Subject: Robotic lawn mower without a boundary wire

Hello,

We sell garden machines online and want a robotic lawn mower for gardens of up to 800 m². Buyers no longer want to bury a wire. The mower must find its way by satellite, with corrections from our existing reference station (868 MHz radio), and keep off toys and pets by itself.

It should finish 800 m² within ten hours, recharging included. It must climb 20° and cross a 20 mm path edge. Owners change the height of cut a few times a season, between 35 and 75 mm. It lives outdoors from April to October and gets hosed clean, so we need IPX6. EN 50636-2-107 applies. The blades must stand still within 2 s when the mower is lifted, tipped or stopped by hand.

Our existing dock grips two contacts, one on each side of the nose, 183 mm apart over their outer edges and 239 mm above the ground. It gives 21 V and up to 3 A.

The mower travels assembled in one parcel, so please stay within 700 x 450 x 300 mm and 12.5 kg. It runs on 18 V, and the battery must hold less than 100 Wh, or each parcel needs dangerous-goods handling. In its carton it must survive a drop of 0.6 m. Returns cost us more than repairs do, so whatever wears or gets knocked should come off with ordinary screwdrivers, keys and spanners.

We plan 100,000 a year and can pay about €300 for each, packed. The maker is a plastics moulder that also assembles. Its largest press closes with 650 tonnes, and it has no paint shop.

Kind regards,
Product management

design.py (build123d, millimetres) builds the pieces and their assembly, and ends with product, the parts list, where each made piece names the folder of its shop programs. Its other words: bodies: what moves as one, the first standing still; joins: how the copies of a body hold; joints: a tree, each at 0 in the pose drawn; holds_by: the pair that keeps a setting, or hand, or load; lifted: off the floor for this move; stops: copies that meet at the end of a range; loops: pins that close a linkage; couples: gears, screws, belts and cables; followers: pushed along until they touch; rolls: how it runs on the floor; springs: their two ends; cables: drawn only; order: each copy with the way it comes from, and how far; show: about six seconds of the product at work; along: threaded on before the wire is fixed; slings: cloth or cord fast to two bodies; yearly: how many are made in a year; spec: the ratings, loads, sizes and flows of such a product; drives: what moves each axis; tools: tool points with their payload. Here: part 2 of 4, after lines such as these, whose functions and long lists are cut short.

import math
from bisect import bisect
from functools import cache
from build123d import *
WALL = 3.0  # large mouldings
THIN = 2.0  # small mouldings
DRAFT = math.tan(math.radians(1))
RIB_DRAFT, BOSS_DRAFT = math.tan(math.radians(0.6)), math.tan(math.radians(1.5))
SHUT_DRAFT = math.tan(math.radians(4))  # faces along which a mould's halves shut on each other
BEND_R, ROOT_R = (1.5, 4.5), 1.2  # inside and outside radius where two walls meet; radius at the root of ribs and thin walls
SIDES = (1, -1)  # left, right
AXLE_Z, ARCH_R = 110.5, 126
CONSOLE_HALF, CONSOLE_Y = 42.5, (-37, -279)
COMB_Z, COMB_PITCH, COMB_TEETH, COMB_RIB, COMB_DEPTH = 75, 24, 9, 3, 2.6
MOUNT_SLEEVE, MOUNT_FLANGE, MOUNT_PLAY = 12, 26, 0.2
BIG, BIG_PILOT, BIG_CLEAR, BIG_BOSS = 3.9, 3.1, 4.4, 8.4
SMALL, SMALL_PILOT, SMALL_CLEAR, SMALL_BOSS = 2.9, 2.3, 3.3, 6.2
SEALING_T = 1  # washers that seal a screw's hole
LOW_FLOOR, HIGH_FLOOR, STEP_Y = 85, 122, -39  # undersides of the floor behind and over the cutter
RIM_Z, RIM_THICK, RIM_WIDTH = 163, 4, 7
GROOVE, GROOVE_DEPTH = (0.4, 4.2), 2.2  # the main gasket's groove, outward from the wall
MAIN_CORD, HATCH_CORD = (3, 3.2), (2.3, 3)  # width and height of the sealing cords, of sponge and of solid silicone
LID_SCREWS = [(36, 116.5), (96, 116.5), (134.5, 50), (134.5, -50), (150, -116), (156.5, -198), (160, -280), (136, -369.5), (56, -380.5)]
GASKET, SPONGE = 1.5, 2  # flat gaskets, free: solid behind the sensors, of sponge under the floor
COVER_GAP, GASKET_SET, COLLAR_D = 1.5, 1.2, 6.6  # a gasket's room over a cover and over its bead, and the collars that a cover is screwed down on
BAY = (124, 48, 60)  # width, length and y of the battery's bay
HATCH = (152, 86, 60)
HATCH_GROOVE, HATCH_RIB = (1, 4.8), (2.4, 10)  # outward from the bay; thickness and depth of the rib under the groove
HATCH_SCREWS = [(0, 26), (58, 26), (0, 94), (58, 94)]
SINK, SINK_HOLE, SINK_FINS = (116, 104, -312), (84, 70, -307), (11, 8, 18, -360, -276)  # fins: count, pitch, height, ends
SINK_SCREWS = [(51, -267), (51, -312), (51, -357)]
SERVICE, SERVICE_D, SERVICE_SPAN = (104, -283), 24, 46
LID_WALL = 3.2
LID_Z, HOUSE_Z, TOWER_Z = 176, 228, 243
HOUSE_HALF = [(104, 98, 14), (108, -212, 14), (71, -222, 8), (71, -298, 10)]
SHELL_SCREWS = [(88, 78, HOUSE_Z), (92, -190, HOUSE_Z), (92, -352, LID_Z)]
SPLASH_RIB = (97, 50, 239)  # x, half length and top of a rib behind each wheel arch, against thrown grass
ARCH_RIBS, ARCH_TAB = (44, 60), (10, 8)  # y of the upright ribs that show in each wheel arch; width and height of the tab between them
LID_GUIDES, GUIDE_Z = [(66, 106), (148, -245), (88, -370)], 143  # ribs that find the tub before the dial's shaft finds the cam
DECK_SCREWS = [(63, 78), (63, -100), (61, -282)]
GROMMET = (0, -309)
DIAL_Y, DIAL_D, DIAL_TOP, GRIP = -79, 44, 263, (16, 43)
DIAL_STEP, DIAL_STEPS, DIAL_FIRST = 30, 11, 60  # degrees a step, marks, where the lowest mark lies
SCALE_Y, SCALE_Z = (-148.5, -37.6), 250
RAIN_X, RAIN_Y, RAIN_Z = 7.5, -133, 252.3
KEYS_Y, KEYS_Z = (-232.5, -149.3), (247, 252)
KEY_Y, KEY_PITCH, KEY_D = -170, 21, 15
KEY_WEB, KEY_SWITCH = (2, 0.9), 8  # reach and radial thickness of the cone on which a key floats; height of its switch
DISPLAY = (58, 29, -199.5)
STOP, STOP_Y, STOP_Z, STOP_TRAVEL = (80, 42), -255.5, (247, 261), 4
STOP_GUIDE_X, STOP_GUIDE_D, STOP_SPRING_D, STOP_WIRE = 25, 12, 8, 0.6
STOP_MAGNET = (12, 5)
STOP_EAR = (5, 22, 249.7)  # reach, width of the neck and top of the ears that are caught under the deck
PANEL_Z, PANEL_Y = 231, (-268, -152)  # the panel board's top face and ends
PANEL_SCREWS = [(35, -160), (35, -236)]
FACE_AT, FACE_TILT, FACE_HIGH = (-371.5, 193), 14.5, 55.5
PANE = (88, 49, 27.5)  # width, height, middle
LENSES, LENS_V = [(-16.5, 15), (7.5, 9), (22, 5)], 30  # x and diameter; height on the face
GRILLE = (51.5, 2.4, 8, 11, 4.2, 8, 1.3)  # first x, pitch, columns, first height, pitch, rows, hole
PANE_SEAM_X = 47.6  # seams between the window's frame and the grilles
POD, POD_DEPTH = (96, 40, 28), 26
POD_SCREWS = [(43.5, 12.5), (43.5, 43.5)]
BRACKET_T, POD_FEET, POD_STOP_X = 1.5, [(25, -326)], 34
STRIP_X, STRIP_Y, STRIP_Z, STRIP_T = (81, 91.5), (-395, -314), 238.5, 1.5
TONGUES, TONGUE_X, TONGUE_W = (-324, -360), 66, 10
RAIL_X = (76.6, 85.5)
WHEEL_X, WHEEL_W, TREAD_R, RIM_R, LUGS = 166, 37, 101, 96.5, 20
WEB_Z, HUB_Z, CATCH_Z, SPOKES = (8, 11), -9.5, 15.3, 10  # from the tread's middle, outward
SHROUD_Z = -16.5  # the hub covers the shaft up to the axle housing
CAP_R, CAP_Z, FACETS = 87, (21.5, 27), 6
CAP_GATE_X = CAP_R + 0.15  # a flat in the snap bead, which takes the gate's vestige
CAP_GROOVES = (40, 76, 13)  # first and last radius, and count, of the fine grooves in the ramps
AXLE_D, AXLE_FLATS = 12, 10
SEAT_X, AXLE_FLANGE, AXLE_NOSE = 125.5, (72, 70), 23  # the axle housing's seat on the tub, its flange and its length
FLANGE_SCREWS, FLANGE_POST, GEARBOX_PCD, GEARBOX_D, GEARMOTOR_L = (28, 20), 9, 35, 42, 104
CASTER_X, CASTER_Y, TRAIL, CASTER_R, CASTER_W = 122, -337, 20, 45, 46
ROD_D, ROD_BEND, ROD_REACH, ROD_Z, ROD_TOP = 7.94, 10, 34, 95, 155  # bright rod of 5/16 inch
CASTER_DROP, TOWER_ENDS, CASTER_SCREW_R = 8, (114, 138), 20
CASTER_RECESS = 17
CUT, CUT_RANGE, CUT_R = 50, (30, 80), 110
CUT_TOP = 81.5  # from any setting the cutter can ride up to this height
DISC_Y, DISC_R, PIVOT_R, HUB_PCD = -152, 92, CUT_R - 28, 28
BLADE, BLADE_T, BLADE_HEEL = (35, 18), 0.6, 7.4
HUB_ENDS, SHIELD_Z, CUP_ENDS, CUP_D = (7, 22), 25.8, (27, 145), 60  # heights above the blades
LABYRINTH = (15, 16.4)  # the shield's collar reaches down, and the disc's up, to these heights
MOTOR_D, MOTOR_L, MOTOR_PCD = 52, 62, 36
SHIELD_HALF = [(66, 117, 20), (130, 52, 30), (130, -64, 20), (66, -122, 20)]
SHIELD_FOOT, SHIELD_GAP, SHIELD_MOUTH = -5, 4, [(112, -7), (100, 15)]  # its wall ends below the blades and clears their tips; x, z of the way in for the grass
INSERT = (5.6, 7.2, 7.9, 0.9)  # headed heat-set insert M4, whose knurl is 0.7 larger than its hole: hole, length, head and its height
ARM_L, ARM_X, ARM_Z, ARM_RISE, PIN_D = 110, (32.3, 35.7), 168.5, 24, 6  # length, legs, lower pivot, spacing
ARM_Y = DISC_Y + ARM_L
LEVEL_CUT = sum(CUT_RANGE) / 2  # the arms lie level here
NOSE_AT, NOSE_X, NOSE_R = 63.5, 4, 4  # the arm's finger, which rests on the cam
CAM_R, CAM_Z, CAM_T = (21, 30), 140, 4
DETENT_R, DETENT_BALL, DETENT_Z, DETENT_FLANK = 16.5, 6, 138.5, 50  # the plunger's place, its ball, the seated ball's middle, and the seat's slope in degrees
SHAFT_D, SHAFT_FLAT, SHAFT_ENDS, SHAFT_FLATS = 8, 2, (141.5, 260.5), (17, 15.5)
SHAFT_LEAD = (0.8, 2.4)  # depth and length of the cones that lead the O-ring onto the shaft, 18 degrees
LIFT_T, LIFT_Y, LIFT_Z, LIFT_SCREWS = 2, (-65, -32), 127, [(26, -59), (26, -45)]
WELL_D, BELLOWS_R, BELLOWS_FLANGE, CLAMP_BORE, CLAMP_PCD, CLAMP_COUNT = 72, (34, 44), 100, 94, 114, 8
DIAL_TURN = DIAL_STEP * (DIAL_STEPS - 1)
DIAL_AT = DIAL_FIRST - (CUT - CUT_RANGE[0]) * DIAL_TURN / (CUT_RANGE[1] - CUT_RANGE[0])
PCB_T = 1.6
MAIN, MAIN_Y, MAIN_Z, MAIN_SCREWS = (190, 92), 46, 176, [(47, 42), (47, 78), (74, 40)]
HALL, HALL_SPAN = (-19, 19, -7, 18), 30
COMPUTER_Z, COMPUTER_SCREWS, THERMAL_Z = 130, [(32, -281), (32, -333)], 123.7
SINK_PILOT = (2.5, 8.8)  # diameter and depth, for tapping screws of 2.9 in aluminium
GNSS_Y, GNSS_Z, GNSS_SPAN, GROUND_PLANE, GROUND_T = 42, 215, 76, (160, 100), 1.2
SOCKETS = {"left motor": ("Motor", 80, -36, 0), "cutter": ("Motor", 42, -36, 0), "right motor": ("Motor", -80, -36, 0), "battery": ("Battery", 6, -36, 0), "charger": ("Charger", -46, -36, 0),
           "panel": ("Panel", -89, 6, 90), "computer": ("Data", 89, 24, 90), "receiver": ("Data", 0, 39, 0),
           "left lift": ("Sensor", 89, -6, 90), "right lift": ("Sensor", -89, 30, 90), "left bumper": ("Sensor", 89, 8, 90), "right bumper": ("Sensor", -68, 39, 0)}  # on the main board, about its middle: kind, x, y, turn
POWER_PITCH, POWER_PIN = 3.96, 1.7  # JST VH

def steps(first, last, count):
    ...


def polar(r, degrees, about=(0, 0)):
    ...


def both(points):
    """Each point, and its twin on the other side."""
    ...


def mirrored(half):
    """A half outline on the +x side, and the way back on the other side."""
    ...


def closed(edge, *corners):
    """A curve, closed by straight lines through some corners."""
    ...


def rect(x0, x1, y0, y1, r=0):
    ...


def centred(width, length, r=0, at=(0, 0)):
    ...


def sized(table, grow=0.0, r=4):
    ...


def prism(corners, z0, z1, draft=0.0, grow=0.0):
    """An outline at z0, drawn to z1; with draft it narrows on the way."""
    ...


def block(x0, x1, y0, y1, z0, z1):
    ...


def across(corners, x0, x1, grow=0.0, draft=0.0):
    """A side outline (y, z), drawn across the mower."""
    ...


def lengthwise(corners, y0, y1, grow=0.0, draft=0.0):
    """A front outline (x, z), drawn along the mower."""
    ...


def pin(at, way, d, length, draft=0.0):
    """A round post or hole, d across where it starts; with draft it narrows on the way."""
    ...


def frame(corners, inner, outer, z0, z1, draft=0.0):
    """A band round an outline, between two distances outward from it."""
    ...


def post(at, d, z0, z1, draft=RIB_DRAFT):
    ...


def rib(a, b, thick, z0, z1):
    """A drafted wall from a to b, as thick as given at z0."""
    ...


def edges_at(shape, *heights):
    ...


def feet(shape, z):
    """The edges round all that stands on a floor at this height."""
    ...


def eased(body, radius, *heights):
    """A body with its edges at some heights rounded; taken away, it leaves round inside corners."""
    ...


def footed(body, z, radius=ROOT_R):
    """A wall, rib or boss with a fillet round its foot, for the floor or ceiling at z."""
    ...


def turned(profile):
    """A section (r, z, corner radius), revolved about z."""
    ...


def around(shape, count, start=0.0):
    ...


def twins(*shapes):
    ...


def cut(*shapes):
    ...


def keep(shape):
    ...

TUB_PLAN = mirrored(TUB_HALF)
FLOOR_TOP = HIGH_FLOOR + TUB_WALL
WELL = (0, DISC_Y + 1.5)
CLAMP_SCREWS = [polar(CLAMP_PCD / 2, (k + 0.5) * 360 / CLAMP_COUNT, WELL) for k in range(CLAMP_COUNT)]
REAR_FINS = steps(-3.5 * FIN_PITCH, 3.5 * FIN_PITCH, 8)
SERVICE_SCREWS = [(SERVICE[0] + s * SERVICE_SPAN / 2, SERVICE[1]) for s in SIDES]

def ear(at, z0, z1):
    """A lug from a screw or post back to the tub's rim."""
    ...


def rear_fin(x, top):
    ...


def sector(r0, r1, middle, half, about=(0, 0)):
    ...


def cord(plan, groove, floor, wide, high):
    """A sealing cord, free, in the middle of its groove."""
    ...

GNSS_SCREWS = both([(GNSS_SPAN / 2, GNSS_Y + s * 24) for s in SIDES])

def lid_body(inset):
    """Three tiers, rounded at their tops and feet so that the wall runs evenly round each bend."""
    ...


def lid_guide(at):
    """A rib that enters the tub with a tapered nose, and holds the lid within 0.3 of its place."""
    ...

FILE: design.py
def make_lid():
    brim, roof, ceiling = RIM_Z + WALL, TOWER_Z - LID_WALL, HOUSE_Z - LID_WALL
    from_above = [*both(SHELL_SCREWS), *((*at, FOOT_Z) for at in both(POD_FEET))]
    guides, (x, half, top) = both([(STOP_GUIDE_X, STOP_Y)]), SPLASH_RIB
    with BuildPart() as lid:
        add([lid_body(0), prism(TUB_PLAN, RIM_Z, brim, RIB_DRAFT, RIM_WIDTH)])
        fillet(feet(lid.part, brim), BEND_R[0])
        add([*(ear(at, RIM_Z, brim) for at in both(LID_SCREWS)), *twins(*(rib((HOUSE_HALF[0][0] - 2, s * y), (HOUSE_HALF[0][0] + 9, s * y), 2.4, LID_Z, HOUSE_Z - 4) for y in ARCH_RIBS for s in SIDES))])
        cut(lid_body(LID_WALL))
        add([*(post(at, BIG_BOSS, brim, LID_Z - 1.6) for at in both(LID_SCREWS)), *(post(at, BIG_BOSS + 1, LID_Z, FOOT_Z) for at in both(POD_FEET)), *(post(at, STOP_GUIDE_D, TOWER_Z, TOWER_Z + 10) for at in guides),
             *(post(at, BIG_BOSS, min(at[2], HOUSE_Z if at[2] > FOOT_Z else LID_Z) - LID_WALL, at[2] - 14) for at in from_above),
             *(lid_guide(at) for at in both(LID_GUIDES)), *(post(at, SMALL_BOSS, roof, PANEL_Z) for at in both(PANEL_SCREWS)), *(post(at, SMALL_BOSS, ceiling, GNSS_Z) for at in GNSS_SCREWS),
             post((0, DIAL_Y), 15.6, roof, TOWER_Z - 13),
             *twins(rib((x, -half), (x, half), 2.2, HOUSE_Z, top), prism(rect(x, x + 2.6, -ARCH_TAB[0] / 2, ARCH_TAB[0] / 2, 0.5), HOUSE_Z, HOUSE_Z + ARCH_TAB[1], DRAFT))])
        cut(*(post(at, BIG_PILOT, RIM_Z, LID_Z - 3.2) for at in both(LID_SCREWS)), *(post(at, BIG_PILOT, at[2], at[2] - 12.5) for at in from_above),
            *(post(at, SMALL_PILOT, PANEL_Z, roof) for at in both(PANEL_SCREWS)), *(post(at, SMALL_PILOT, GNSS_Z, ceiling) for at in GNSS_SCREWS), *(post(at, BIG_CLEAR, ceiling, HOUSE_Z, 0) for at in both(DECK_SCREWS)),
            *(post(at, 8.8, TOWER_Z + 10, TOWER_Z) for at in guides), *(prism(centred(2, 14, 0, at), TOWER_Z, TOWER_Z + 10, -RIB_DRAFT) for at in guides),  # the springs' cups are slit, so that they drain
            turned([(0, TOWER_Z - 14), (SHAFT_D / 2 + 0.22, TOWER_Z - 14), (SHAFT_D / 2 + 0.1, TOWER_Z - 2.6), (5.6, TOWER_Z - 2.6), (5.6, TOWER_Z), (0, TOWER_Z)]).moved(Location((0, DIAL_Y))),  # takes an O-ring 8 x 2
            *(post(at, 4.3, roof, TOWER_Z, 0) for at in both([(RAIN_X, RAIN_Y)])), *(post(at, 9, roof, TOWER_Z, 0) for at in KEYS), prism(centred(DISPLAY[0] - 4, DISPLAY[1] - 5, 2, (0, DISPLAY[2])), roof, TOWER_Z),
            post(GROMMET, 12, LID_Z - LID_WALL, LID_Z, 0), post(GROMMET, 17, LID_Z - LID_WALL, LID_Z - 1.5, 0))
    return lid.part


SINK_GASKET = (sized(SINK, 0, 8), sized(SINK_HOLE), both(SINK_SCREWS), COLLAR_D + 0.4)
SERVICE_PLAN = centred(SERVICE_SPAN + 12, SERVICE_D + 10, 12, SERVICE)
SERVICE_GASKET = (SERVICE_PLAN, centred(SERVICE_D, SERVICE_D, SERVICE_D / 2 - 2, SERVICE), SERVICE_SCREWS, COLLAR_D - 0.8)  # it stretches over the cover's collars
COVER_Z, BEAD_TOP = HIGH_FLOOR - COVER_GAP, HIGH_FLOOR - GASKET_SET


def make_hatch_gasket():
    return cord(sized(BAY), HATCH_GROOVE, LOW_FLOOR - GROOVE_DEPTH, *HATCH_CORD)


def make_sink_gasket():
    return gasket(SPONGE, *SINK_GASKET)


def make_service_gasket():
    return gasket(SPONGE, *SERVICE_GASKET)


def make_battery_hatch():
    """It is screwed down hard on the tub; a deep rib under the cord's groove keeps it flat between the screws."""
    bay, middle, (thick, deep) = sized(BAY), sum(HATCH_GROOVE) / 2, HATCH_RIB
    with BuildPart() as hatch:
        add(prism(sized(HATCH, 0, 5), LOW_FLOOR, LOW_FLOOR - WALL, DRAFT))
        add([frame(bay, HATCH_GROOVE[0] - 1.2, HATCH_GROOVE[1] + 1.2, LOW_FLOOR - WALL, LOW_FLOOR - GROOVE_DEPTH - THIN, DRAFT), frame(bay, middle - thick / 2, middle + thick / 2, LOW_FLOOR - WALL, LOW_FLOOR - deep, RIB_DRAFT)])
        add([*(rear_fin(x, LOW_FLOOR - 1) for x in REAR_FINS[1:7]), *(rib((x, BAY[2] - 20), (x, BAY[2] + 20), 2, LOW_FLOOR, LOW_FLOOR + 1) for x in steps(-45, 45, 4))])  # the ribs carry the battery
        cut(frame(bay, *HATCH_GROOVE, LOW_FLOOR, LOW_FLOOR - GROOVE_DEPTH, RIB_DRAFT), *(post(at, BIG_CLEAR, LOW_FLOOR, LOW_FLOOR - WALL, -RIB_DRAFT) for at in both(HATCH_SCREWS)))
    return hatch.part


def make_service_cover():
    with BuildPart() as cover:
        add(prism(SERVICE_PLAN, COVER_Z, COVER_Z - WALL, DRAFT))
        add(post(SERVICE, SERVICE_D - 0.6, COVER_Z, FLOOR_TOP - 1, DRAFT) - post(SERVICE, SERVICE_D - 4, FLOOR_TOP - 1, COVER_Z, DRAFT))
        add([post(at, COLLAR_D, COVER_Z, HIGH_FLOOR, BOSS_DRAFT) for at in SERVICE_SCREWS])
        add(frame(SERVICE_GASKET[1], 1.4, 3.4, COVER_Z, BEAD_TOP, 0.5))  # sealing bead
        cut(*(post(at, BIG_CLEAR, HIGH_FLOOR, COVER_Z - WALL, -RIB_DRAFT) for at in SERVICE_SCREWS))
    return cover.part


def heat_sink(drilled):
    """The computer's pilots are cast as short leads, and drilled."""
    count, pitch, high, *ends = SINK_FINS
    base, (d, deep) = COVER_Z - WALL, SINK_PILOT
    pilot = turned([(0, 0), (0, -deep - 0.3 * d), (d / 2, -deep), (d / 2, 0)]) if drilled else post((0, 0), d - 0.1, 0, -2, 0.1)
    with BuildPart() as sink:
        add(prism(sized(SINK, 0, 8), COVER_Z, base, 0.05))
        add([prism(rect(x - 1.5, x + 1.5, *ends, 1.2), base, base - high, 0.036) for x in steps(-pitch * (count - 1) / 2, pitch * (count - 1) / 2, count)])
        add([prism(centred(25, 25, 3, (0, SINK_HOLE[2])), COVER_Z, THERMAL_Z + 0.8, 0.06), *(post(at, 7.4, COVER_Z, COMPUTER_Z, 0.04) for at in both(COMPUTER_SCREWS)),
             *(post(at, COLLAR_D, COVER_Z, HIGH_FLOOR, 0.04) for at in both(SINK_SCREWS)), frame(sized(SINK_HOLE), 1.4, 3.4, COVER_Z, BEAD_TOP, 0.5)])  # sealing bead
        cut(prism(centred(20.4, 20.4, 0, (0, SINK_HOLE[2])), THERMAL_Z, THERMAL_Z + 0.8, -0.06))  # seat of the thermal pad
        cut(*(post(at, BIG_CLEAR, HIGH_FLOOR, base, -0.04) for at in both(SINK_SCREWS)),
            *(pilot.moved(Location((*at, COMPUTER_Z))) for at in both(COMPUTER_SCREWS)))
    return sink.part


def make_heat_sink():
    return heat_sink(True)


# ---------------------------------------------------------------- controls and visor

def make_scale_plate():
    plan = rect(-CONSOLE_HALF + 0.3, CONSOLE_HALF - 0.3, *SCALE_Y, 8.6)
    studs = both([(RAIN_X, RAIN_Y)])
    with BuildPart() as plate:
        add(prism(plan, TOWER_Z, SCALE_Z, DRAFT))
        cut(eased(prism(plan, TOWER_Z, SCALE_Z - THIN, DRAFT, -THIN), ROOT_R, SCALE_Z - THIN))
        add([prism(centred(2 * RAIN_X + 12, 12, 5.9, (0, RAIN_Y)), SCALE_Z, RAIN_Z, 0.1), *(post(at, 11, SCALE_Z - THIN, TOWER_Z) for at in studs)])
        cut(post((0, DIAL_Y), DIAL_D + 1.2, TOWER_Z, SCALE_Z, 0), *(post(at, 4.4, TOWER_Z, RAIN_Z) for at in studs), *(post(at, 8.6, TOWER_Z, TOWER_Z + 0.8 * SEALING_T) for at in studs))
        with BuildSketch(Plane.XY.offset(SCALE_Z)):  # a tick for each height of cut
            with Locations((0, DIAL_Y)):
                with PolarLocations(DIAL_D / 2 + 5, DIAL_STEPS, DIAL_FIRST, -DIAL_STEP * DIAL_STEPS):
                    Rectangle(5, 1)
        extrude(amount=-0.5, mode=Mode.SUBTRACT)
    return plate.part


def make_dial():
    """The pointer looks along +x. It is moulded onto its shaft, and fills the flat and the groove there."""
    grip = centred(GRIP[1], GRIP[0], 6.5)
    with BuildPart() as dial:
        add([post((0, 0), DIAL_D, TOWER_Z + 1, SCALE_Z + 0.8, DRAFT), prism(grip, SCALE_Z + 0.8, DIAL_TOP, 0.04)])
        chamfer(dial.faces().sort_by(Axis.Z)[-1].edges(), 0.8)
        cut(eased(post((0, 0), DIAL_D - 2 * THIN, TOWER_Z + 1, SCALE_Z - 1.2, DRAFT), THIN / 2, SCALE_Z - 1.2), eased(prism(grip, SCALE_Z - 2.4, DIAL_TOP - THIN, 0.04, -THIN), THIN / 2, DIAL_TOP - THIN))
        add(post((0, 0), 12.4, DIAL_TOP - THIN + 0.5, TOWER_Z + 0.3, RIB_DRAFT))
        cut(Pos(0, 0, SHAFT_ENDS[0]) * make_dial_shaft(), block(7, GRIP[1] / 2 - 4, -0.6, 0.6, DIAL_TOP - 0.5, DIAL_TOP))
    return dial.part


STUD_HEAD, STUD_L, STUD_THREAD = (4.2, 0.6, 2.8), 19, 7  # radius, rim and height of the dome; the shank is M4


def make_rain_stud():
    r, rim, high = STUD_HEAD
    with BuildPart() as stud:
        with BuildSketch(Plane.XZ):
            with BuildLine():
                Polyline((r, rim), (r, 0), (2, 0), (2, -STUD_L), (0, -STUD_L), (0, high))
                TangentArc((0, high), (r, rim), tangent=(1, 0))
            make_face()
        revolve(axis=Axis.Z)
    return stud.part


def panel_z(y):
    return KEYS_Z[0] + (KEYS_Z[1] - KEYS_Z[0]) * (y - KEYS_Y[0]) / (KEYS_Y[1] - KEYS_Y[0])


def under_panel(sunk):
    return across([(-240, 230), (-140, 230), (-140, panel_z(-140) - sunk), (-240, panel_z(-240) - sunk)], -50, 50)


KEYS = [(k * KEY_PITCH, KEY_Y) for k in (-1, 0, 1)]
KEYPAD = (2 * KEY_PITCH + KEY_D + 12, KEY_D + 10)
KEY_MAT, PANE_T = 1.2, 1.5


def panel_drains():
    """Rain that runs in round the keys leaves by notches in the panel's foot"""
    return [lengthwise([(x - 4, TOWER_Z - 1), (x + 4, TOWER_Z - 1), (x + 3.5, TOWER_Z + 2), (x - 3.5, TOWER_Z + 2)], KEYS_Y[0] - 2, KEYS_Y[0] + 4) for x in (-28, 0, 28)]


def make_key_panel():
    plan, display = rect(-CONSOLE_HALF + 0.3, CONSOLE_HALF - 0.3, *KEYS_Y, 7), centred(*DISPLAY[:2], 3, (0, DISPLAY[2]))
    with BuildPart() as room:
        add(prism(plan, TOWER_Z, 255, DRAFT, -THIN) & under_panel(THIN))
        fillet(room.faces().sort_by(Axis.Z)[-1].edges(), THIN / 2)
        cut(prism(display, TOWER_Z + PANE_T, 256, -DRAFT, 1.2))
    with BuildPart() as panel:
        add(prism(plan, TOWER_Z, 255, DRAFT) & under_panel(0))
        cut(room.part, prism(display, TOWER_Z + 1, 256, -0.06, -0.4), *(post(at, KEY_D + 0.4, TOWER_Z, 256, -DRAFT) for at in KEYS), *panel_drains())
    return panel.part


def make_keypad():
    """The mat is bonded to the lid all round each key; a key floats on a thin cone, 0.2 above its switch."""
    (reach, web), r, mat, top = KEY_WEB, KEY_D / 2, TOWER_Z + KEY_MAT, panel_z(KEY_Y) + 0.8
    foot, tip = r + reach - web, PANEL_Z + KEY_SWITCH + 0.2
    key = turned([(foot, mat), (r + reach, mat), (r, mat + reach), (r - 0.1, top - 0.8), (r - 0.9, top), (0, top), (0, tip), (2.9, tip), (3, top - 2.4), (r - 1.5, top - 2.4), (r - 1.4, mat + reach), (r - web, mat + reach)])
    with BuildPart() as pad:
        add(prism(centred(*KEYPAD, 5, (0, KEY_Y)), TOWER_Z, mat, DRAFT))
        cut(*(post(at, 2 * foot, TOWER_Z, mat, 0) for at in KEYS))
        add([key.moved(Location(at)) for at in KEYS])
    return pad.part


def make_display_pane():
    with BuildPart() as pane:
        with BuildSketch():
            RectangleRounded(DISPLAY[0] + 4, DISPLAY[1] + 4, 4)
        extrude(amount=PANE_T)
    return pane.part


STOP_MAGNET_Z = STOP_Z[0] + 0.5  # it stays above the lid's flat roof, and is read through it


def make_stop_button():
    plan, guides = centred(*STOP, 7, (0, STOP_Y)), both([(STOP_GUIDE_X, STOP_Y)])
    ceiling, (reach, neck, ear_top) = STOP_Z[1] - 2.4, STOP_EAR
    half_ear = [(CONSOLE_HALF, neck / 2, 0.5), (CONSOLE_HALF, STOP[1] / 2, 1), (STOP[0] / 2 + reach, STOP[1] / 2, 1)]
    ears = mirrored([*((x, STOP_Y + y, r) for x, y, r in half_ear), *((x, STOP_Y - y, r) for x, y, r in half_ear[::-1])])
    with BuildPart() as button:
        add(prism(plan, *STOP_Z, 0.03))
        chamfer(button.faces().sort_by(Axis.Z)[-1].edges(), 1.8)
        add(prism(ears, STOP_Z[0], ear_top, DRAFT))  # under the deck the ears are as wide as the button, so that a push at any edge takes the magnet down
        cut(prism(plan, STOP_Z[0], ceiling, 0.03, -2.4))
        add([*(post(at, STOP_GUIDE_D + 4.6, ceiling, STOP_Z[0] + 0.5, DRAFT) for at in guides), post((0, STOP_Y), STOP_MAGNET[0] + 4, ceiling, STOP_MAGNET_Z, DRAFT)])
        fillet(edges_at(button.part, ceiling), ROOT_R)
        cut(*(post(at, STOP_GUIDE_D + 0.6, STOP_Z[0], ceiling) for at in guides), post((0, STOP_Y), STOP_MAGNET[0] + 0.05, STOP_MAGNET_Z + STOP_MAGNET[1], STOP_MAGNET_Z, -DRAFT),
            post((0, STOP_Y), STOP_MAGNET[0] - 1.4, STOP_MAGNET_Z + STOP_MAGNET[1], ceiling))
    return button.part


FACE = Plane((0, *FACE_AT), x_dir=(1, 0, 0), z_dir=(0, -math.cos(math.radians(FACE_TILT)), -math.sin(math.radians(FACE_TILT))))
POD_BACK = -POD_DEPTH - GASKET_SET


def grille_holes():
    x, pitch, columns, v, rise, rows, _ = GRILLE
    return both([(x + pitch * i, v + rise * k) for i in range(columns) for k in range(rows)])


def make_sensor_housing():
    """Its face lies at z = 0 and looks along +z."""
    pod = centred(*POD[:2], 4.5, (0, POD[2]))
    with BuildPart() as housing:
        add(prism(mirrored([(75.9, 0), (72.6, FACE_HIGH), (0, FACE_HIGH + 6.2, 800)]), 0, -2.6))
        add([prism(centred(POD[0] + 3, PANE[1] + 4, 3, (0, PANE[2])), -2.6, -3.6), prism(pod, -2.6, -POD_DEPTH, RIB_DRAFT)])
        fillet(feet(housing.part, -3.6), ROOT_R)
        cut(eased(prism(pod, -POD_DEPTH, -3.6, RIB_DRAFT, -2.4), ROOT_R, -3.6) - [post(at, SMALL_BOSS, -POD_DEPTH, -3, -RIB_DRAFT) for at in both(POD_SCREWS)])
        add([rib((x, POD[2] + s * 13), (x, POD[2] + s * 18.1), 2, -3.6, POD_BACK) for x in (POD_STOP_X, -POD_STOP_X) for s in SIDES])  # the bracket is screwed down on these
        cut(prism(centred(PANE[0] + 0.4, PANE[1] + 0.4, 1.7, (0, PANE[2])), -PANE_T, 0), prism(centred(28, 22, 6, (LENSES[0][0], LENS_V)), -PANE_T - 0.6, 0))
        cut(*(post(at, d, *span) for at in both(POD_SCREWS) for d, span in ((3.6, (-POD_DEPTH, -14)), (SMALL_PILOT, (-14, -2.8)))),
            *(post((x, LENS_V), d + 0.4, 0, -4, 0) for x, d in LENSES), *(post(at, GRILLE[-1], 0, -2.6, 0) for at in grille_holes()))
        cut(*twins(block(PANE_SEAM_X - 0.5, PANE_SEAM_X + 0.5, 1, FACE_HIGH + 2.5, -0.5, 0)))
    return housing.part


def make_sensor_window():
    with BuildPart() as window:
        with BuildSketch():
            RectangleRounded(*PANE[:2], 1.5)
        extrude(amount=PANE_T)
    return window.part


def gasket(thick, plan, opening, holes, d):
    with BuildPart() as sheet:
        add(prism(plan, 0, thick))
        cut(prism(opening, 0, thick), *(post(at, d, 0, thick, 0) for at in holes))
    return sheet.part


POD_GASKET = (centred(POD[0] + 2, POD[1] + 2, 4, (0, POD[2])), centred(POD[0] - 21, POD[1] - 3.6, 3, (0, POD[2])), both(POD_SCREWS), SMALL_CLEAR)


def make_sensor_gasket():
    return gasket(GASKET, *POD_GASKET)


MODULE_SCREWS = [(LENSES[0][0] + s * 10, LENS_V + s * 10) for s in SIDES] + [(15 + s * 11, LENS_V + s * 7) for s in SIDES]
POD_GROMMET, POD_LEADS = (6, 14.8), {"camera": (-0.9, 0, 1.4), "depth": (0.9, 0, 1.4)}
BRACKET_R, BRACKET_BEND, BRACKET_TOP, FOOT_END, FOOT_HALF = 1.5, 90 - FACE_TILT, 49, -319, 49
BRACKET_HOLES = [*((at, SMALL_CLEAR) for at in both(POD_SCREWS)), *((at, 2.8) for at in MODULE_SCREWS), (POD_GROMMET, 6)]
FOOT_Z = LID_Z + 1


def bracket_heel():
    """Where the inside faces of the camera bracket's foot and back meet: y, and height on the back."""
    top = FACE.from_local_coords((0, 0, POD_BACK - BRACKET_T))
    v = (FOOT_Z + BRACKET_T - top.Z) / FACE.y_dir.Z
    return top.Y + v * FACE.y_dir.Y, v

def make_camera_bracket():
    heel, top = bracket_heel()[0], [FACE.from_local_coords((0, BRACKET_TOP, POD_BACK - d)) for d in (0, BRACKET_T)]
    with BuildPart() as bracket:
        section = [(FOOT_END, FOOT_Z), (FOOT_END, FOOT_Z + BRACKET_T), (heel, FOOT_Z + BRACKET_T, BRACKET_R), (top[1].Y, top[1].Z), (top[0].Y, top[0].Z),
                   (heel - BRACKET_T * math.tan(math.radians(BRACKET_BEND / 2)), FOOT_Z, BRACKET_R + BRACKET_T)]
        add(across(section, -FOOT_HALF, FOOT_HALF))
        cut(*(pin(FACE.from_local_coords((*at, POD_BACK + 1)), -FACE.z_dir, d, 4) for at, d in BRACKET_HOLES), *(post(at, BIG_CLEAR, FOOT_Z, FOOT_Z + 2, 0) for at in both(POD_FEET)))
    return bracket.part


def strip_outline():
    """The charging strip about its middle; its two tongues pass through the deck's wall."""
    middle, (x0, x1), (y0, y1) = sum(STRIP_Y) / 2, STRIP_X, STRIP_Y
    tongue = lambda y: [(x0, y + TONGUE_W / 2, 1), (TONGUE_X - 5, y + TONGUE_W / 2, 2), (TONGUE_X - 5, y - TONGUE_W / 2, 2), (x0, y - TONGUE_W / 2, 1)]
    return [(x, y - middle, r) for x, y, r in [(x0, y0, 1), (x1, y0, 3), (x1, y1, 3), (x0, y1, 1), *tongue(TONGUES[0]), *tongue(TONGUES[1])]]


def make_charging_strip():
    with BuildPart() as strip:
        add(prism(strip_outline(), 0, STRIP_T))
        cut(*(post((TONGUE_X, y - sum(STRIP_Y) / 2), SMALL_CLEAR, 0, STRIP_T, 0) for y in TONGUES))
    return strip.part


def make_strip_rail():
    """The strip lies in its middle, so that one rail serves both sides."""
    middle, length, half = sum(STRIP_Y) / 2, STRIP_Y[1] - STRIP_Y[0], STRIP_T / 2 + 0.1
    with BuildPart() as rail:
        add(across(centred(length + 5, 9.6, 2.5), *RAIL_X, draft=0.12))
        cut(across(centred(length + 0.4, 2 * half), STRIP_X[0], RAIL_X[1], draft=-RIB_DRAFT), *(across(centred(TONGUE_W + 2.4, 2 * half - 0.1, 0, (y - middle, 0)), RAIL_X[0], STRIP_X[0], draft=-RIB_DRAFT) for y in TONGUES))
    return rail.part


# ---------------------------------------------------------------- wheels and casters; each turns about its own z, which points outward

def flats(z0, z1, play):
    return post((0, 0), AXLE_D + play, z0, z1, 0) & block(-(AXLE_FLATS + play) / 2, (AXLE_FLATS + play) / 2, -9, 9, z0, z1)


def rim_r(z):
    return RIM_R - RIB_DRAFT * (z + WHEEL_W / 2)


def catch_windows(top):
    """Under each catch the web has a window, through which the mould forms it."""
    return around(prism(rect(CAP_R - 3, CAP_R + 1.45, -6.4, 6.4), WEB_Z[0], top, SHUT_DRAFT), SPOKES, 180 / SPOKES)


def make_drive_wheel():
    half = WHEEL_W / 2
    with BuildPart() as wheel:
        add(turned([(0, HUB_Z), (6.4, HUB_Z), (6.6, SHROUD_Z), (8.8, SHROUD_Z), (9.3, WEB_Z[0], 1.5), (CAP_R + 3.55, WEB_Z[0]), (CAP_R + 3.7, half - WALL, ROOT_R), (rim_r(half) - WALL + 0.1, half - WALL, ROOT_R), (RIM_R - WALL + 0.4, -half), (RIM_R, -half), (rim_r(half), half),
                    (CAP_R + 0.8, half), (CAP_R + 0.65, WEB_Z[1]), (0, WEB_Z[1])]))
        add(around(rib((8, 0), (RIM_R - 1.5, 0), 2.4, WEB_Z[0], -9), SPOKES))
        add(around(footed(rib((8, 0), (CAP_R + 2, 0), 2.4, WEB_Z[0], -9), WEB_Z[0]), SPOKES))
        add(around(prism(rect(CAP_R + 2, RIM_R - 1.5, -1.2, 1.2), WEB_Z[0], half - 2, -RIB_DRAFT), SPOKES))
        cut(flats(HUB_Z, WEB_Z[1], 0.1), *catch_windows(CATCH_Z))
        catch = [(CAP_R + 0.6, half), (CAP_R + 0.15, CATCH_Z + 0.8), (CAP_R + 0.15, CATCH_Z - 0.05), (CAP_R + 1.6, CATCH_Z - 0.05), (CAP_R + 1.6, half)]
        add(around(lengthwise(catch, -5, 5), SPOKES, 180 / SPOKES))  # they hold the cap's bead
    return wheel.part


def make_tread():
    half, rise = WHEEL_W / 2, AXLE_Z - TREAD_R
    with BuildPart() as tread:
        add(turned([(RIM_R, -half), (TREAD_R - 0.3, -half), (TREAD_R, 0), (TREAD_R - 0.3, half), (rim_r(half), half)]))
        lug = [(TREAD_R - 1.5, -3.7), (TREAD_R + rise, -1.3), (TREAD_R + rise, 1.3), (TREAD_R - 1.5, 3.7)]
        add([*around(prism(lug, 0, half, RIB_DRAFT), LUGS), *around(prism(lug, 0, -half, RIB_DRAFT), LUGS, 180 / LUGS)])
    return tread.part


CAP_FOOT, BEAD_Z = WEB_Z[1] + 0.1, (14.2, 15.2)


def cap_dome(sunk):
    r = CAP_R - sunk
    return Solid.revolve(Face(closed(Edge.make_three_point_arc(*((x, 0, CAP_Z[1] - sunk - (CAP_Z[1] - CAP_Z[0]) * (x / CAP_R) ** 2) for x in (0, r / 2, r))), (r + 0.2, 0, CAP_FOOT - sunk), (0, 0, CAP_FOOT - sunk))), 360, Axis.Z)


def cap_facets(sunk, grow):
    """Six ramps, each deepest at its outer corner and running out into the dome."""
    ramp = Plane((79, 12, CAP_Z[0] - 3.4 - sunk), z_dir=(0.135, 0.06, 1))
    pocket = prism([(16, 12), (100, 12), (100, -30), (62, -72), (16, -14)], 12, 32, -0.25, grow - 1.5) & post((0, 0), 2 * (79 + grow), 12, 32, -0.25)
    return around(pocket.split(ramp, Keep.TOP), FACETS, 0)


def make_wheel_cap():
    with BuildPart() as cap:
        add(cap_dome(0))
        cut(*cap_facets(0, 0))
        grooves = [cap_facets(0.3, -1.5)[0] & turned(rect(r - 0.6, r + 0.6, 12, 33)) for r in steps(*CAP_GROOVES)]
        cut(*(copy for groove in grooves for copy in around(groove, FACETS)))
        cut(eased(cap_dome(2.2), 1, CAP_Z[1] - 2.2 - (CAP_Z[1] - CAP_Z[0]) * (1 - 2.2 / CAP_R) ** 2) - cap_facets(2.2, 2.2))
        add(turned([(CAP_R - 1, CAP_FOOT), (CAP_R + 0.2, CAP_FOOT), *((CAP_R + 0.6, z) for z in BEAD_Z), (CAP_R - 1, BEAD_Z[1])]))  # snap bead
        cut(lengthwise([(CAP_R, CAP_FOOT - 0.1), (CAP_GATE_X, BEAD_Z[0]), (CAP_GATE_X, BEAD_Z[1] + 0.1), (CAP_R + 2, BEAD_Z[1] + 0.1), (CAP_R + 2, CAP_FOOT - 0.1)], -12, 12))
    return cap.part


AXLE_BORE, AXLE_PILOT = (23.9, 14.2), (24, 2.1)  # the bearings' seat is 0.1 tight, for nylon that swells; the gearbox's pilot
FLANGE_CUP = FLANGE_POST + WALL


def axle_housing(stock):
    """As moulded it has stock, and draft, in the bearings' seat."""
    seat, deep = AXLE_BORE[0] / 2, AXLE_BORE[1]
    flange, bolts = centred(*AXLE_FLANGE, 9), [polar(GEARBOX_PCD / 2, a) for a in (45, 135, 225, 315)]
    ears = [(a * FLANGE_SCREWS[0], b * FLANGE_SCREWS[1]) for a in SIDES for b in SIDES]
    with BuildPart() as housing:
        add(prism(flange, 0, 11.5, DRAFT))
        cut(eased(prism(flange, 11.5, 3.6, DRAFT, -2.6), ROOT_R, 3.6))
        add([footed(post((0, 0), 48.5, 3.6, 19, BOSS_DRAFT), 3.6) - eased(post((0, 0), 43, 19, 3.6, BOSS_DRAFT), ROOT_R, 3.6), footed(post((0, 0), 31, 3.6, AXLE_NOSE, BOSS_DRAFT), 3.6), *(post(at, 9.2, 3.6, AXLE_NOSE, BOSS_DRAFT) for at in bolts), *(post(at, BIG_BOSS + 5.6, 3.6, FLANGE_CUP) for at in ears)])
        add(around(rib((15, 0), (22.5, 0), 2.2, 3.6, 18), 4))
        pilot = AXLE_PILOT[0] / 2
        mouth = [(seat - 0.6 * stock, 0.9)] if stock else [(pilot, AXLE_PILOT[1]), (seat, AXLE_PILOT[1])]
        cut(turned([(0, 0), (pilot + 0.4, 0), (pilot, 0.6), *mouth, (seat - stock, deep), (10, deep), (10, 16), (11, 16), (11, AXLE_NOSE - 0.6), (11.3, AXLE_NOSE), (0, AXLE_NOSE)]))  # seats of two 6901 bearings and a 12 x 22 x 7 seal
        cut(turned(rect(22.7, 25.4, 0, 1.5)), *(post(at, 4.7, AXLE_NOSE, 0) for at in bolts), *(post(at, BIG_BOSS + 0.4, 0, FLANGE_POST) for at in ears),
            *(post(at, BIG_CLEAR, FLANGE_POST, FLANGE_CUP, 0) for at in ears))
    return housing.part


def make_axle_housing():
    return axle_housing(0)


def rod_path(side):
    """The caster rod's corners, from the top of its stem to the end of its axle."""
    return [(0, 0, ROD_TOP), (0, 0, ROD_Z), (side * ROD_REACH, TRAIL, ROD_Z), (side * ROD_REACH, TRAIL, CASTER_R), (-side * CASTER_RECESS, TRAIL, CASTER_R)]


ROD_PINS = (TOWER_ENDS[0] - 5.1, TOWER_ENDS[1] + 5.1 + CASTER_DROP)


def caster_rod(side):
    with BuildPart() as rod:
        with BuildLine() as path:
            FilletPolyline(*rod_path(side), radius=ROD_BEND)
        with BuildSketch(Plane.XY.offset(ROD_TOP)):
            Circle(ROD_D / 2)
        sweep(path=path.line)
        cut(*(pin((-6, 0, z), (1, 0, 0), 3, 12) for z in ROD_PINS))  # across the plane in which a kerb bends it
        cut(pin((-side * CASTER_RECESS, TRAIL, CASTER_R), (side, 0, 0), 4, 12))  # takes the screw that holds the wheel
    return rod.part


def make_caster_rod_left():
    return caster_rod(1)


def make_caster_rod_right():
    return caster_rod(-1)


def make_caster_half():
    half, z = CASTER_W / 2, CASTER_RECESS
    through, blind = ([polar(CASTER_SCREW_R, a + b) for b in (0, 180)] for a in (0, 90))
    with BuildPart() as room:
        add(turned([(10.2, 0), (CASTER_R - WALL, 0), (CASTER_R - WALL - 1, half - 2.6, 5), (16.45, half - 2.6), (16.3, z - 2.4), (10.65, z - 2.4)]))
        cut(*(post(at, 9.6, 0, half, -BOSS_DRAFT) for at in through), *(post(at, 9.8, 9, half, -BOSS_DRAFT) for at in blind), *(post(at, SMALL_BOSS + 0.4, 0, 9, -BOSS_DRAFT) for at in blind))
    with BuildPart() as wheel:
        add(turned([(7, 0), (CASTER_R, 0), (CASTER_R - 1, half, 8), (14, half), (13.7, z), (8.3, z), (7.96, z - 0.5), (7.96, z - 5), (6.8, z - 5)]))  # seat of a 688 bearing
        cut(room.part, *(post(at, 5.9, 3, half, -BOSS_DRAFT) for at in through), *(post(at, 6, 11.2, half, -BOSS_DRAFT) for at in blind))
        cut(*(post(at, SMALL_CLEAR, 0, 3, 0) for at in through), *(post(at, SMALL_PILOT, 0, 9.2) for at in blind))
    return wheel.part


def make_mount_washer():
    """Two of these, nose to nose, hold the skirt's shelf and let it slide."""
    nose = THIN + MOUNT_PLAY + WALL / 2
    with BuildPart() as washer:
        add(turned([(BIG_CLEAR / 2, 0), (MOUNT_FLANGE / 2, 0), (MOUNT_FLANGE / 2 - 0.1, THIN), (MOUNT_SLEEVE / 2, THIN), (MOUNT_SLEEVE / 2, nose), (BIG_CLEAR / 2, nose)]))
    return washer.part


# ---------------------------------------------------------------- cutter and lift; the cutter's pieces have z = 0 at the blades' underside

MOTOR_SCREWS = [polar(MOTOR_PCD / 2, a) for a in (45, 135, 225, 315)]
CUP_PIVOTS = [ARM_Z - LEVEL_CUT + k * ARM_RISE for k in (0, 1)]
CUP_FLOOR = CUP_ENDS[0] + WALL
CUP_WINDOW = MOTOR_L + CUP_FLOOR + 26
HUB_SCREWS = [polar(HUB_PCD / 2, a) for a in (-90, 30, 150)]
BLADE_ANGLES = (-90, 30, 150)
DISC_Z = BLADE_T + 0.6
CLAMP_Z = HIGH_FLOOR - 1.6


def cup_window():
    """The way of the motor's lead."""
    return lengthwise(centred(14, 20, 4, (0, CUP_WINDOW)), -25, -35, draft=-DRAFT)


PIN_CORE = PIN_D - 0.6  # the pivots' holes are moulded or punched small, and reamed to H7


def motor_cup(hole):
    z0, z1 = CUP_ENDS
    with BuildPart() as cup:
        add(post((0, 0), CUP_D, z0, z1, -RIB_DRAFT))
        add([pin((-ARM_X[0] + 0.3, 0, z), (1, 0, 0), 13, 2 * ARM_X[0] - 0.6) for z in CUP_PIVOTS])
        cut(post((0, 0), CUP_D - 2 * WALL + 0.2, CUP_FLOOR, z1, -RIB_DRAFT))
        cut(turned(rect(21.7, 24.4, CUP_FLOOR - 1.5, CUP_FLOOR)))  # takes an O-ring 44 x 2 under the motor's face
        cut(post((0, 0), 22.2, z0, CUP_FLOOR, 0), *(post(at, 4.4, z0, CUP_FLOOR, 0) for at in MOTOR_SCREWS), *(pin((-40, 0, z), (1, 0, 0), hole, 80) for z in CUP_PIVOTS), cup_window())
    return cup.part


def make_motor_cup():
    return motor_cup(PIN_D)


CAM_RATE = (CUT_RANGE[1] - CUT_RANGE[0]) / DIAL_TURN * NOSE_AT / ARM_L  # rise of the cam's thread, a degree
CAM_SLOPE = math.degrees(CAM_RATE) / (DIAL_Y - ARM_Y + NOSE_AT)
FINGER_Z = CAM_T / 2 + NOSE_R * math.hypot(1, CAM_SLOPE) - NOSE_X * CAM_SLOPE + 0.12
FINGER_PLAN = rect(-NOSE_X - NOSE_R - 0.1, -NOSE_X + NOSE_R + 0.1, -74, NOSE_R + 0.1 - NOSE_AT, NOSE_R)


def lift_arm(hole):
    """It hinges on the chassis at the origin, and carries the cup at y = -ARM_L. Its finger only rests on the cam's thread, so that the cutter can ride up over a root."""
    (x0, x1), bar, high, deep = ARM_X, (-74.4, -71.4), 6.5, 10.5
    plan = mirrored([(x0, bar[1], 0.6), (x0, 8), (x1, 8), (x1, -ARM_L - 8), (x0, -ARM_L - 8), (x0, bar[0], 0.6)])
    with BuildPart() as arm:
        add([*(prism(plan, 0, s * (deep + 0.5), RIB_DRAFT) for s in SIDES), prism(FINGER_PLAN, FINGER_Z, deep + 0.5, RIB_DRAFT)])
        edge = [(high, high, high - 0.1), (NOSE_R + 0.5 - NOSE_AT, high), (bar[1] + 0.5, deep), (bar[0] - 0.5, deep), (-98, high), (-ARM_L - high, high, high - 0.1)]  # deepest where the finger loads it
        keep(across([*edge, *((c[0], -c[1], *c[2:]) for c in edge[::-1])], -40, 40))
        for s in SIDES:
            add(pin((s * (x1 - 0.5), -ARM_L, 0), (s, 0, 0), 10, LIFT_T + 0.8))  # as wide as the bracket, so that all pins are alike
        add(Solid.make_sphere(NOSE_R, Plane((-NOSE_X, -NOSE_AT, FINGER_Z), z_dir=(0, 0, -1)), 0, 90))
        cut(*(pin((-40, y, 0), (1, 0, 0), hole, 80) for y in (0, -ARM_L)))
    return arm.part


def make_lift_arm():
    return lift_arm(PIN_D)


LIFT_INNER = ARM_X[1] + 0.3
LIFT_TOP = ARM_Z + ARM_RISE + 9


def make_lift_bracket():
    x0, x1 = LIFT_INNER, LIFT_INNER + LIFT_T
    with BuildPart() as bracket:
        add(lengthwise(mirrored([(x1, LIFT_Z, 2 * LIFT_T), (x1, LIFT_TOP), (x0, LIFT_TOP), (x0, LIFT_Z + LIFT_T, LIFT_T)]), *LIFT_Y))
        keep(across(lift_cheek(), -50, 50))
        cut(*(pin((-50, ARM_Y, ARM_Z + k * ARM_RISE), (1, 0, 0), PIN_D, 100) for k in (0, 1)), *(post(at, BIG_CLEAR, LIFT_Z, LIFT_Z + LIFT_T, 0) for at in both(LIFT_SCREWS)))
    return bracket.part


def lift_cheek():
    """The bracket's side (y, z); it narrows to clear the cam."""
    return [(LIFT_Y[0], LIFT_Z), (LIFT_Y[1], LIFT_Z), (LIFT_Y[1], LIFT_TOP, 5), (ARM_Y - 10, LIFT_TOP, 5), (LIFT_Y[0], LIFT_Z + 14)]


PIN_GRIP = 2 * (LIFT_INNER + LIFT_T) + 0.3


def make_pivot_pin():
    """Its head bears at z = 0; the groove takes an E-clip DIN 6799 5."""
    r = PIN_D / 2 - 0.02
    with BuildPart() as rod:
        add(turned([(0, 2), (5, 2, 0.5), (5, 0), (r, 0), (r, -PIN_GRIP), (2.5, -PIN_GRIP), (2.5, -PIN_GRIP - 0.8), (r, -PIN_GRIP - 0.8), (r, -PIN_GRIP - 2.6), (r - 0.5, -PIN_GRIP - 3.4), (0, -PIN_GRIP - 3.4)]))
    return rod.part


CAM_GAP = -120 + DIAL_AT - DIAL_FIRST  # where the thread's two ends leave room for the stop
CAM_SWEEP = steps(CAM_GAP + 12, CAM_GAP + 348, 25)


def thread_z(angle):
    """The middle of the cam's thread at an angle round it; the arm's finger stands at -90 degrees."""
    return ARM_Z + (CUT - LEVEL_CUT) * NOSE_AT / ARM_L + CAM_RATE * (angle + 90)


def helical(r0, r1, low, high):
    """A band that winds along the cam's thread."""
    return Solid.make_loft([Wire.make_polygon([(*polar(r, a), thread_z(a) + z) for r, z in ((r0, low), (r1, low), (r1, high), (r0, high))]) for a in CAM_SWEEP])


def cam_gap(z0, z1):
    return prism(sector(CAM_R[0] - 6, CAM_R[1] + 12, CAM_GAP, 15.5), z0, z1, -SHUT_DRAFT)


def make_height_cam():
    (drum, tip), floor, top = CAM_R, CAM_Z + WALL, thread_z(CAM_SWEEP[-1]) + CAM_T
    hub, flank = SHAFT_ENDS[0] + SHAFT_FLATS[0] - 0.5, math.radians(DETENT_FLANK)
    mouth = (DETENT_Z + DETENT_BALL / 2 / math.cos(flank) - CAM_Z) / math.tan(flank)
    with BuildPart() as cam:
        add([post((0, 0), 2 * drum, top, CAM_Z, BOSS_DRAFT), helical(drum - 2.2, tip + 1, -CAM_T / 2, CAM_T)])
        keep(post((0, 0), 2 * tip, CAM_Z, top, 0))
        cut(eased(post((0, 0), 2 * (drum - WALL - 1.1), floor, top, -BOSS_DRAFT), BEND_R[0], floor), helical(drum - 6, tip + 2, CAM_T / 2, 40), cam_gap(floor, top + 1))
        fillet([e for e in cam.edges() if e.length > math.pi * drum and e.center().Z > floor + CAM_T and abs(math.hypot(*tuple(e.center())[:2]) - drum) < 1.5], BEND_R[0])  # under the thread
        add([footed(post((0, 0), 14.6, floor, hub, BOSS_DRAFT), floor), post((0, 0), 11.2, CAM_Z, CAM_Z - 9), prism(sector(drum - 2, tip - 2, CAM_GAP, 15), CAM_Z, floor)])  # hub, journal, stop
        socket = lambda *span: post((0, 0), SHAFT_D + 0.2, *span) & prism(rect(-9, SHAFT_FLAT + 0.1, -9, 9), *span)
        cut(socket(CAM_Z + 8, SHAFT_ENDS[0] - 0.5, 0).rotate(Axis.Z, DIAL_AT), socket(CAM_Z + 8, hub, -RIB_DRAFT).rotate(Axis.Z, DIAL_AT))
        cut(post((0, 0), 10.4, hub, hub - 3.4, 1), post((0, 0), 6.4, CAM_Z - 9, CAM_Z - 1.5))  # the shaft drops in through a funnel as the top is put on
        cut(*(post(polar(DETENT_R, DIAL_AT - DIAL_FIRST + k * DIAL_STEP), 2 * mouth, CAM_Z, CAM_Z + 1.7, 1 / math.tan(flank)) for k in range(DIAL_STEPS)))  # a seat for the plunger's ball at each height
    return cam.part


SHAFT_L = SHAFT_ENDS[1] - SHAFT_ENDS[0]
SHAFT_GROOVES = [TOWER_Z - 13.15 - SHAFT_ENDS[0], SHAFT_L - 6]


def make_dial_shaft():
    """Both flats look along +x; the lower groove takes an E-clip DIN 6799 6, and the dial is moulded into the upper one.
    It goes in greased through the lid's O-ring: cones lead the ring onto its end, past the flat's step and out of the clip's groove. Tumbling rounds all edges."""
    r, (deep, long), step, (clip, dial) = SHAFT_D / 2, SHAFT_LEAD, SHAFT_FLATS[0], SHAFT_GROOVES
    with BuildPart() as shaft:
        add(turned([(0, 0), (r - deep, 0), (r, long), (r, step - long), (r - deep, step), (r, step + long), (r, clip - 0.8), (3, clip - 0.8), (3, clip), (r - deep, clip), (r, clip + long),
                    (r, dial - 0.8), (3, dial - 0.8), (3, dial), (r, dial), (r, SHAFT_L - 0.6), (r - 0.6, SHAFT_L), (0, SHAFT_L)]))
        cut(block(SHAFT_FLAT, 9, -9, 9, 0, SHAFT_FLATS[0]), block(SHAFT_FLAT, 9, -9, 9, SHAFT_L - SHAFT_FLATS[1], SHAFT_L))
    return shaft.part


def bellows_line():
    """The middle of the bellows' wall (r, z), from its inner lip to its flange."""
    top, (r0, r1) = HIGH_FLOOR - CUT - 4, BELLOWS_R
    return [(r1 if k % 2 else r0, z) for k, z in enumerate(steps(SHIELD_Z + 2.6, top, 7))]


def make_bellows():
    line, top = bellows_line(), HIGH_FLOOR - CUT
    with BuildPart() as bellows:
        add(turned([(24, SHIELD_Z), (line[0][0] + 0.9, SHIELD_Z), *((r + 0.9, z, 0.8) for r, z in line), (line[-1][0] + 0.9, top - 2, 0.8), (BELLOWS_FLANGE / 2, top - 2), (BELLOWS_FLANGE / 2, top), (line[-1][0] - 0.9, top),
                    *((r - 0.9, z) for r, z in line[::-1]), (line[0][0] - 0.9, SHIELD_Z + 1.5), (24, SHIELD_Z + 1.5)]))
    return bellows.part


def make_clamp_ring():
    """A deep rim under the band that presses the bellows keeps it flat; the shield rides up against that rim."""
    screws, foot = [(x - WELL[0], y - WELL[1]) for x, y in CLAMP_SCREWS], CUT_TOP + SHIELD_Z
    with BuildPart() as ring:
        add([post((0, 0), CLAMP_PCD + 11, CLAMP_Z, CLAMP_Z - WALL), *(post(at, 7, CLAMP_Z, HIGH_FLOOR) for at in screws), post((0, 0), CLAMP_BORE + 5.6, CLAMP_Z - WALL, foot)])
        cut(post((0, 0), CLAMP_BORE, CLAMP_Z, foot, -RIB_DRAFT), *(post(at, BIG_CLEAR, CLAMP_Z - WALL, HIGH_FLOOR, 0) for at in screws))
    return ring.part


def shield_mouth():
    return lengthwise(mirrored(SHIELD_MOUTH), -70, -200)


def make_shield():
    """Its wall encloses the blades. The grass comes in at the front, between guard fins that are ramped like skids."""
    plan, under, lintel = mirrored(SHIELD_HALF), SHIELD_Z - 2.6, SHIELD_MOUTH[1][1]
    with BuildPart() as fins:
        add([footed(rib((k * COMB_PITCH, -50), (k * COMB_PITCH, -130), 2.6, under, SHIELD_FOOT), under) for k in range(-(COMB_TEETH // 2), COMB_TEETH // 2 + 1)])
        keep(prism(plan, lintel, SHIELD_FOOT, 0.2, -1.4) + prism(plan, lintel, under, 0.05, -1.4))
        cut(post((0, 0), 2 * (CUT_R + SHIELD_GAP), SHIELD_FOOT, under, DRAFT))
    with BuildPart() as shield:
        add(eased(prism(plan, SHIELD_FOOT, SHIELD_Z, 0.05), BEND_R[1], SHIELD_Z))
        cut(eased(prism(plan, SHIELD_FOOT, under, 0.05, -2.6), BEND_R[0], under), shield_mouth())
        add(fins.part)
        add([post((0, 0), 47, SHIELD_Z, CUP_ENDS[0]), footed(post((0, 0), 51, under, LABYRINTH[0]), under) - eased(post((0, 0), 46.6, LABYRINTH[0], under), ROOT_R, under)])  # seat of the cup, labyrinth collar
        add(around(footed(rib((25, 0), (96, 0), 2, under, 18), under, 1), 8, 22.5))
        cut(post((0, 0), 22.2, under, CUP_ENDS[0], 0), *(post(at, 4.4, under, CUP_ENDS[0], 0) for at in MOTOR_SCREWS))
    return shield.part


HUB_D, HUB_FLANGE, HUB_NECK, HUB_POCKET = 38, 8, 18, (14, 5)


def make_cutter_hub():
    z0, z1 = HUB_ENDS
    with BuildPart() as hub:
        add(turned([(HUB_POCKET[0] / 2, z0), (HUB_D / 2 - 0.5, z0), (HUB_D / 2, z0 + 0.5), (HUB_D / 2, z0 + HUB_FLANGE), (HUB_NECK / 2, z0 + HUB_FLANGE), (HUB_NECK / 2, z1 - 0.5), (HUB_NECK / 2 - 0.5, z1),
                    (4, z1), (4, z0 + HUB_POCKET[1]), (HUB_POCKET[0] / 2, z0 + HUB_POCKET[1])]))
        cut(*(post(at, 4, z0, z0 + HUB_FLANGE, 0) for at in HUB_SCREWS), block(0, 5, -1, 1, z0, z1))  # keyway DIN 6885
    return hub.part


def make_cutting_disc():
    seat, pivots, (inner, outer) = HUB_ENDS[0], [polar(PIVOT_R, a) for a in BLADE_ANGLES], BEND_R
    with BuildPart() as disc:
        add(turned([(0, seat - WALL), (26, seat - WALL, outer), (30, 8, inner), (61, 8, inner), (67, DISC_Z, outer), (DISC_R - 0.4, DISC_Z, 3), (DISC_R, 11), (DISC_R - 2.6, 11), (DISC_R - 2.9, DISC_Z + WALL, 1),
                    (68.4, DISC_Z + WALL, inner), (62.4, 8 + WALL, outer), (30.2, 8 + WALL, ROOT_R), (30, LABYRINTH[1]), (28, LABYRINTH[1]), (27.8, 10, inner), (24.8, seat, inner), (0, seat)]))
        add([*(footed(post(at, 2 * INSERT[0], DISC_Z + WALL, DISC_Z + INSERT[1]), DISC_Z + WALL, 0.4) for at in pivots), *around(rib((66.5, 0), (DISC_R - 1.5, 0), 2, DISC_Z + 1, 10), 6, 0), post((0, 0), HUB_POCKET[0] - 0.1, seat, seat + 0.8)])
        cut(*(post(at, INSERT[0], DISC_Z, DISC_Z + INSERT[1], 0) for at in pivots), *(post(at, 4.4, seat - WALL, seat, 0) for at in HUB_SCREWS))
    return disc.part


BLADE_EDGE, BLADE_HOLE = 20, 6.3  # degrees, diameter


def blade_outline():
    return rect(-BLADE_HEEL, BLADE[0] - BLADE_HEEL, -BLADE[1] / 2, BLADE[1] / 2, 0.5)


def make_blade():
    """It swings about the origin and points along +x; both long edges cut."""
    half, land = BLADE[1] / 2, BLADE_T / math.tan(math.radians(BLADE_EDGE))
    with BuildPart() as blade:
        add(prism(blade_outline(), 0, BLADE_T))
        keep(across([(-half, 0), (half, 0), (half - land, BLADE_T), (land - half, BLADE_T)], -20, 40))
        cut(post((0, 0), BLADE_HOLE, 0, BLADE_T, 0))
    return blade.part


# ---------------------------------------------------------------- circuit boards, drawn bare

def board(plan, holes):
    with BuildPart() as laminate:
        add(prism(plan, 0, PCB_T))
        cut(*(post(at, 3.2, 0, PCB_T, 0) for at in holes))
    return laminate.part


MAIN_BOARD = (centred(*MAIN, 3), [(x, y - MAIN_Y) for x, y in both(MAIN_SCREWS)])
PANEL_BOARD = (rect(-40, 40, *PANEL_Y, 3), both(PANEL_SCREWS))
HALL_BOARD = (rect(*HALL, 2), [(s * HALL_SPAN / 2, 0) for s in SIDES])


def make_main_board():
    with BuildPart() as laminate:
        add(board(*MAIN_BOARD))
        for name, ways in (("battery", 5), ("charger", 2)):
            with Locations(SOCKETS[name][1:3]):
                with GridLocations(POWER_PITCH, 0, ways, 1):
                    Hole(POWER_PIN / 2)
    return laminate.part


def make_panel_board():
    return board(*PANEL_BOARD)


def make_hall_board():
    return board(*HALL_BOARD)


# ---------------------------------------------------------------- bought parts, to their catalogue sizes

def revolved(profile):
    with BuildPart() as part:
        add(turned(profile))
    return part.part


def ring(bore, outside, z0, z1):
    return revolved(rect(bore / 2, outside / 2, z0, z1))


def tapping_screw(d, length):
    head, high = 1.9 * d, 0.83 * d
    return revolved([(0, high), (0.33 * head, high), (head / 2, 0.57 * high), (head / 2, 0), (d / 2, 0), (d / 2, 0.8 * d - length), (0.1 * d, -length), (0, -length)])


def cap_screw(d, length, head, high, dome=0.0):
    with BuildPart() as screw:
        add(turned([(0, high), (head / 2 - dome - 0.2, high), (head / 2, high - 0.6 * dome - 0.2), (head / 2, 0), (d / 2, 0), (d / 2, 0.4 - length), (d / 2 - 0.4, -length), (0, -length)]))
        with BuildSketch(Plane.XY.offset(high)):
            RegularPolygon(0.34 * d, 6, major_radius=False)
        extrude(amount=-high / 2, mode=Mode.SUBTRACT)
    return screw.part


def set_screw(d, length):
    """Its middle lies at z = 0, and its socket looks along +z."""
    r, end = d / 2, length / 2
    with BuildPart() as screw:
        add(turned([(0, end), (r - 0.3, end), (r, end - 0.3), (r, 0.3 - end), (r - 0.3, -end), (0, -end)]))
        with BuildSketch(Plane.XY.offset(end)):
            RegularPolygon(d / 4, 6, major_radius=False)
        extrude(amount=-2 * d / 3, mode=Mode.SUBTRACT)
    return screw.part


def nut(d, flats_across, high, collar=0.0):
    with BuildPart() as body:
        with BuildSketch():
            RegularPolygon(flats_across / 2, 6, major_radius=False)
        extrude(amount=high)
        if collar:
            add(post((0, 0), flats_across - 0.8, high, high + collar, 0.3))
        cut(post((0, 0), d, 0, high + collar, 0))
    return body.part


def o_ring(bore, cord):
    with BuildPart() as seal:
        Torus((bore + cord) / 2, cord / 2)
    return seal.part


def e_clip(groove, outside):
    with BuildPart() as clip:
        add(post((0, 0), outside, 0, 0.7, 0))
        cut(post((0, 0), groove, 0, 0.7, 0), prism([(0, -0.41 * groove), (outside, -0.5 * groove), (outside, 0.5 * groove), (0, 0.41 * groove)], 0, 0.7))
    return clip.part


def grommet(hole, panel, leads):
    """A hole for each lead, which it grips. It is slit to each hole, so that leads with plugs can be laid in; the slits close in the panel and are not drawn"""
    r, lip = hole / 2, hole / 2 + 1.8
    with BuildPart() as seal:
        add(turned([(0, -1.5), (lip, -1.5, 0.6), (lip, 0), (r, 0), (r, panel), (lip, panel), (lip, panel + 1.5, 0.6), (0, panel + 1.5)]))
        cut(*(post((x, y), d, -2, 4, 0) for x, y, d in leads.values()))
    return seal.part
